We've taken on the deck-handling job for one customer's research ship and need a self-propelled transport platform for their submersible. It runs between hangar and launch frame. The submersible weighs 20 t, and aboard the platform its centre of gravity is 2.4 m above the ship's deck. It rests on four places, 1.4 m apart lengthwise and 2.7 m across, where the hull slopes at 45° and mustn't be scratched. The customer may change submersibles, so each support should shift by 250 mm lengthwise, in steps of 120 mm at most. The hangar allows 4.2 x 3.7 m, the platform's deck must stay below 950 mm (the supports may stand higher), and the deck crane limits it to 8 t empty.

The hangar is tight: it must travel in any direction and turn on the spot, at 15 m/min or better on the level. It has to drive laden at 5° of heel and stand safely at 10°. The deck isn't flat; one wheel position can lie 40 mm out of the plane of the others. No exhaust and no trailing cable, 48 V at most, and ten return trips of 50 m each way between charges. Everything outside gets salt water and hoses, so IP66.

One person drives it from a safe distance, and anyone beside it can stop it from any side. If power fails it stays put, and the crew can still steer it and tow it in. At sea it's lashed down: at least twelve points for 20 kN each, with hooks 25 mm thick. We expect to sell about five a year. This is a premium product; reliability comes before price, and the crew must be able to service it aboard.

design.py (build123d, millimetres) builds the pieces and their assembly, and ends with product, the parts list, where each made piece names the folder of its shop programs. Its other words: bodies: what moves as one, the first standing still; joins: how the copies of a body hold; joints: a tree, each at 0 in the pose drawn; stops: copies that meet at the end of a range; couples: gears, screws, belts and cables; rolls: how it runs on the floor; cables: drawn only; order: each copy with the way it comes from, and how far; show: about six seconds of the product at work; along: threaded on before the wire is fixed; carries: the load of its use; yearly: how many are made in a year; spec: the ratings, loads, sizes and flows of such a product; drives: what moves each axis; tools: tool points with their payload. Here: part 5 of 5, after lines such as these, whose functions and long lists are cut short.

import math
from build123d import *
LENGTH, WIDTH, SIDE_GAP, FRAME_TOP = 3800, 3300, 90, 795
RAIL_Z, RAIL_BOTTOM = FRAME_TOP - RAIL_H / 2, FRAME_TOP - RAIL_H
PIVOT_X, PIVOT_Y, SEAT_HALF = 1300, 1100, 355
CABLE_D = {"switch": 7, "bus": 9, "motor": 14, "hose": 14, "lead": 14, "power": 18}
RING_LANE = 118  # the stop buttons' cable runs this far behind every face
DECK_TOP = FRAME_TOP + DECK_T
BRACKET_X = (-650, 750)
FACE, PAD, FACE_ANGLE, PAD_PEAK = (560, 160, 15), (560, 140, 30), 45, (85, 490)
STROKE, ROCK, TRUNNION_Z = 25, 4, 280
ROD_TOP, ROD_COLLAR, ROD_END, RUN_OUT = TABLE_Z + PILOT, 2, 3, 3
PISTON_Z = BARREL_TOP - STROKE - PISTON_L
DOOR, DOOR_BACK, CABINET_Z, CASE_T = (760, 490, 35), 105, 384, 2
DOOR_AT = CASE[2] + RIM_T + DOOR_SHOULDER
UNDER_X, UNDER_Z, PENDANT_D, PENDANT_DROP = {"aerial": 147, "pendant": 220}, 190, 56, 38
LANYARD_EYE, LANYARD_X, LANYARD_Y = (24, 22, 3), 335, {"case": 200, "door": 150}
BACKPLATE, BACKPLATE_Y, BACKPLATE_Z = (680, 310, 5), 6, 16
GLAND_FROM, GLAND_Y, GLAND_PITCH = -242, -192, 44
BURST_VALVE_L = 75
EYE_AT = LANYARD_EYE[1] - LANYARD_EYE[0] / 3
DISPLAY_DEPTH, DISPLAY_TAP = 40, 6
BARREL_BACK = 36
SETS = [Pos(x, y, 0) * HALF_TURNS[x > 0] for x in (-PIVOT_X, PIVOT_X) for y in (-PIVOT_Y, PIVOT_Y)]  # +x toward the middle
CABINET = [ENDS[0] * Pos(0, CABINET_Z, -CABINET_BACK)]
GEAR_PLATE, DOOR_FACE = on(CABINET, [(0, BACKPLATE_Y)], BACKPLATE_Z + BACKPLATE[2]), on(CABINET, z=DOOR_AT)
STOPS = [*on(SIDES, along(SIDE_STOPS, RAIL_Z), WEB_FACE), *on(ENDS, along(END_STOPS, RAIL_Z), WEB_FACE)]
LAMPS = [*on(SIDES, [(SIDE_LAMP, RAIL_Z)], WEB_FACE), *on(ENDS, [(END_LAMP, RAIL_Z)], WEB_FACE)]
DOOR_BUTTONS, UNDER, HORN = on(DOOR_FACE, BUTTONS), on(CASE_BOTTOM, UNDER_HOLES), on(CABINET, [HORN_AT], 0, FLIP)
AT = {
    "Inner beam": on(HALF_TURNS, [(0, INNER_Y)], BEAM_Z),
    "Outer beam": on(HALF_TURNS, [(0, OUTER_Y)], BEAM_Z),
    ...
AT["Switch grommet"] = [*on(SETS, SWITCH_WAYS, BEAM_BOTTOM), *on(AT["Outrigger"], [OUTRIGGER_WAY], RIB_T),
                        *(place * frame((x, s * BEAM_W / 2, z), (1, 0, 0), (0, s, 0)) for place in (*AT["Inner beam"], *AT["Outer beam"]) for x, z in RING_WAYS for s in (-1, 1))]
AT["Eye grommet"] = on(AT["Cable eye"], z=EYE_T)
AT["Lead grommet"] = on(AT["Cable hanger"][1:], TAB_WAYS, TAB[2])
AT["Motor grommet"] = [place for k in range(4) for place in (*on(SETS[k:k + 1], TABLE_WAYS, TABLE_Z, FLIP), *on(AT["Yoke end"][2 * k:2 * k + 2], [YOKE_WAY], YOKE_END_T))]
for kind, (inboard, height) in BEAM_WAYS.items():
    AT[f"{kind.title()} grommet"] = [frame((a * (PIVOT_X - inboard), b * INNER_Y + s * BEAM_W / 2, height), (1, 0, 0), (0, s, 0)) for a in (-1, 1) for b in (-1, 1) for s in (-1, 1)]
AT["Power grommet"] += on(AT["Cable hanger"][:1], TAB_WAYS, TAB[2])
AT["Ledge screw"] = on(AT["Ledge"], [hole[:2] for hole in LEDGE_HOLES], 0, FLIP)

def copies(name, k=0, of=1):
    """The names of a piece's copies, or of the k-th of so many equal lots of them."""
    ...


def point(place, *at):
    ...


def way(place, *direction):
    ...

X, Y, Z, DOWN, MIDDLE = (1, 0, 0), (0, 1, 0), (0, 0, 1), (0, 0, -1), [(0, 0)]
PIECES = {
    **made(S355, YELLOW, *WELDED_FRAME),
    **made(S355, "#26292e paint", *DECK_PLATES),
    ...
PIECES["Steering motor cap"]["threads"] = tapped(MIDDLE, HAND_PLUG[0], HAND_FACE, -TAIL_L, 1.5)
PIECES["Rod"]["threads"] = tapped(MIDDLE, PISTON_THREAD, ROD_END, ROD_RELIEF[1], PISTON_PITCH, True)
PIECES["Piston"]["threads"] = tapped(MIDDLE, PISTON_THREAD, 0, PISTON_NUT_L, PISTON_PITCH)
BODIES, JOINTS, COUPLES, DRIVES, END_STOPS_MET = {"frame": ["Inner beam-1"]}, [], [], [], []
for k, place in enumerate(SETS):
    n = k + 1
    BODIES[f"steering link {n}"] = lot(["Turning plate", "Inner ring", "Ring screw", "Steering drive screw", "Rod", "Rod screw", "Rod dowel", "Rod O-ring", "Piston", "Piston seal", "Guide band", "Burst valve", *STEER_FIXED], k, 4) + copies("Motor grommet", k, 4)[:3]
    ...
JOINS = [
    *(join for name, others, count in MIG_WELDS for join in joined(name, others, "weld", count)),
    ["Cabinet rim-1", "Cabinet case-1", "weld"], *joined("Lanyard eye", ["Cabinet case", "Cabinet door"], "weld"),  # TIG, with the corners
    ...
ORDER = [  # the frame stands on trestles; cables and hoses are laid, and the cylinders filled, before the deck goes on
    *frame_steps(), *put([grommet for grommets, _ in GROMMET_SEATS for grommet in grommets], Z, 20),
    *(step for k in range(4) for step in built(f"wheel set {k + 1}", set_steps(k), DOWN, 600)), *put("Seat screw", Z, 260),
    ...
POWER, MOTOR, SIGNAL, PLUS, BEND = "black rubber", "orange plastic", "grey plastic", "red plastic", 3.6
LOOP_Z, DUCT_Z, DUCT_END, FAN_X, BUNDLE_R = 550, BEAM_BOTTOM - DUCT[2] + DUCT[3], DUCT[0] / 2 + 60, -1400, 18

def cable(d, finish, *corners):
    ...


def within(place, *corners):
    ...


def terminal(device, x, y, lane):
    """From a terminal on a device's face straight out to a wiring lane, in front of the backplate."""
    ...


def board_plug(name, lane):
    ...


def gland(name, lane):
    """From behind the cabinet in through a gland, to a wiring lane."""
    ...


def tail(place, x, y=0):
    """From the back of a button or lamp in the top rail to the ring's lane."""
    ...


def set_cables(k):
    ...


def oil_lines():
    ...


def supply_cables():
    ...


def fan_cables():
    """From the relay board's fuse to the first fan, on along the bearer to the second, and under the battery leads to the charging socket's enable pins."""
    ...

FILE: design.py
def rail_cables():
    ring = [STOPS[4], STOPS[3], LAMPS[1], STOPS[2], LAMPS[3], STOPS[7], STOPS[6], STOPS[1], LAMPS[0], STOPS[0], LAMPS[2], STOPS[5]]  # clockwise, from the left of the cabinet
    d = CABLE_D["switch"]
    for a, b in zip(ring, ring[1:]):
        first, second = tail(a, -5), tail(b, 5)
        corner = [(math.copysign(LENGTH / 2 - RING_LANE, first[1][0]), math.copysign(WIDTH / 2 - RING_LANE, first[1][1]), RAIL_Z)]
        yield cable(d, SIGNAL, *first, *corner * (way(a, *Z) != way(b, *Z)), *second[::-1])
    for stop, s, name in ((ring[0], 1, "stop in"), (ring[-1], -1, "stop out")):
        back, corner = tail(stop, 5 * s)
        yield cable(d, SIGNAL, back, corner, (*corner[:2], LOOP_Z), (FAN_X + 50, s * 540, CABINET_Z + GLAND_Y), *gland(name, 150), *terminal("Safety relay", -10 * s, -34, 150)[::-1])


def cabinet_cables():
    link = lambda d, finish, a, b: cable(d, finish, *a, *b[::-1])
    yield link(CABLE_D["power"], PLUS, terminal("Main fuse", 0, 25, 158), terminal("Main contactor", 5, -22, 158))
    yield link(CABLE_D["power"], PLUS, terminal("Main contactor", 15, 22, 185), terminal("Distribution block", -80, 38, 185))
    yield link(CABLE_D["power"], POWER, terminal("Minus contactor", 15, 20, 182), terminal("Distribution block", -70, -15, 182))
    yield link(6, PLUS, terminal("Main contactor", -15, -26, 115), terminal("Converter", 60, 20, 115))
    yield link(6, POWER, terminal("Minus contactor", -15, -22, 115), terminal("Converter", 60, -20, 115))
    for name, device, x, y, lane in (("supply", "Converter", -60, 15, 90), ("heater", "Heater", 0, 36, 150), ("safety", "Safety relay", -10, 12, 135),
                                     ("controller", "Controller", -60, 38, 138), ("lamps 1", "Safety relay", -10, -3, 133), ("lamps 2", "Safety relay", -10, -13, 142)):
        yield link(6, SIGNAL, board_plug(name, lane), terminal(device, x, y, lane))
    for at, device, x, y, lane in (((14, -14), "Main contactor", -22, 15, 143), ((14, -24), "Minus contactor", -22, 15, 134), ((-14, -24), "Bus terminals", 30, 10, 134)):
        yield link(6, SIGNAL, terminal("Safety relay", *at, lane), terminal(device, x, y, lane))
    yield link(6, SIGNAL, terminal("Controller", -60, -34, 122), terminal("Bus terminals", 45, 10, 122))
    yield link(6, SIGNAL, terminal("Controller", 65, 32, 85), terminal("Radio receiver", -35, 32, 85))
    yield link(6, SIGNAL, terminal("Radio receiver", -15, 22, 148), terminal("Safety relay", 10, 22, 148))
    yield link(6, SIGNAL, terminal("Safety relay", 10, 5, 135), terminal("Controller", -55, 5, 135))
    display = lambda x, y, back: within(DISPLAY_ON[0], (x, y, -DISPLAY_DEPTH), (x, y, -back))
    slack = within(DOOR_FACE[0], (300, 190, -65), (300, 70, -65))
    yield cable(6, SIGNAL, *display(45, 35, 65), *slack, *terminal("Controller", 45, 12, DOOR_AT - 65 - BACKPLATE_Z - BACKPLATE[2])[::-1])
    for k, place in enumerate(DOOR_BUTTONS):
        back = 71 - 5 * (k % 4)
        yield link(4, SIGNAL, within(place, (0, 0, -BARREL_BACK), (0, 0, -back)), display(-20 - 10 * (k % 4), 17 - 62 * (k // 4), back))
    for case_eye, door_eye, s in zip(AT["Lanyard eye"], AT["Lanyard eye"][2:], (-1, 1)):  # two wire lanyards with snap hooks hold the unscrewed door
        ends = [within(eye, *((0, EYE_AT, z) for z in zs)) for eye, zs in ((case_eye, (0, 20)), (door_eye, (LANYARD_EYE[2], -20)))]
        yield cable(2, "stainless steel", *ends[0], *within(CABINET[0], *((s * LANYARD_X, -30, z) for z in (90, 190))), *ends[1][::-1])
    rise = lambda place, out, height: within(place, (0, out, -BARREL_BACK), (0, out, -height))
    yield link(6, SIGNAL, rise(UNDER[0], 0, 230), terminal("Radio receiver", -10, -25, 125))
    for out, height, device, x, y in ((0, 230, "Controller", 66, -10), (-6.5, 288, "Safety relay", 10, -4), (6.5, 276, "Bus terminals", 5, 14)):  # the pendant's keys, its stop, the brake release
        yield link(6, SIGNAL, rise(UNDER[1], out, height), terminal(device, x, y, UNDER_Z + out - BACKPLATE_Z - BACKPLATE[2]))
    yield link(4, SIGNAL, rise(HORN[0], 0, 165 + BACKPLATE_Z + BACKPLATE[2]), terminal("Controller", -30, -34, 165))
    back = 51
    selector = within(AT["Mode selector"][0], (0, 6, -BARREL_BACK), (0, 6, -back))
    slack = within(DOOR_FACE[0], *((x, y, -back) for x, y in ((-160, 210), (90, 210), (90, 170), (-145, 170))))
    yield cable(4, SIGNAL, *selector, *slack, *terminal("Safety relay", -10, 21, DOOR_AT - back - BACKPLATE_Z - BACKPLATE[2])[::-1])


CABLES = [*(run for k in range(4) for run in set_cables(k)), *oil_lines(), *supply_cables(), *fan_cables(), *rail_cables(), *cabinet_cables()]


def each(joint, value, count=4):
    return {f"{joint} {n + 1}": value[n] if isinstance(value, list) else value for n in range(count)}


# The wheels pull 32 kN, and 64 at their peak; 5 degrees of heel ask 28 kN, and 10 degrees 51. The brakes hold 58 kN against 46.
PAYLOAD, OIL_BAR = 20000, 160  # oil: the relief valves' setting
SPIN = round(math.degrees(math.atan2(PIVOT_X, PIVOT_Y)))
product = {
    "name": "Shipboard submersible transporter, 20 t",
    "yearly": 5,
    "pieces": PIECES,
    "bodies": BODIES,
    "joins": JOINS,
    "joints": JOINTS,
    "stops": END_STOPS_MET,
    "couples": COUPLES,
    "drives": DRIVES,
    "tools": [{"on": "Middle deck plate-1", "at": [sum(BRACKET_X) / 2, 0, DECK_TOP], "payload_kg": PAYLOAD}],
    "rolls": {"along": X, "wheels": [[f"wheel {m}", f"Tyre-{m}"] for m in range(1, 9)]},  # steered, it also travels sideways and turns on the spot
    "cables": CABLES,
    "order": ORDER,
    "carries": [{"on": copies("Bracket pad"), "newtons": 9.81 * PAYLOAD}],
    "show": [
        {"move": {"roll": 900}, "seconds": 1.8},
        {"move": each("steer", 90), "seconds": 1.2},  # set for sideways travel
        {"move": each("steer", [-SPIN, SPIN, SPIN, -SPIN]), "seconds": 1.2},  # set to turn on the spot
        {"move": each("steer", 0), "seconds": 0.8},
        {"move": {"level 3": STROKE, "rock 3": ROCK, "roll": 600}, "seconds": 0.7},
        {"move": {"level 3": 0, "rock 3": 0, "roll": 0}, "seconds": 1.3}],
    "spec": {
        "size": [LENGTH, WIDTH, DECK_TOP + PAD_PEAK[1]],
        "grams": 7000000,
        "volts": 48, "ip": 66, "hot": {"Heater-1": 85},
        "loads": [{"in": "Barrel-1", "bar": OIL_BAR}],
        "flows": [{"of": "oil", "bar": OIL_BAR, "in": point(SETS[0], 0, 0, ROD_TOP + BURST_VALVE_L - 5), "out": point(SETS[0], 0, 0, PISTON_Z - 5), "bore": 5}]},
}
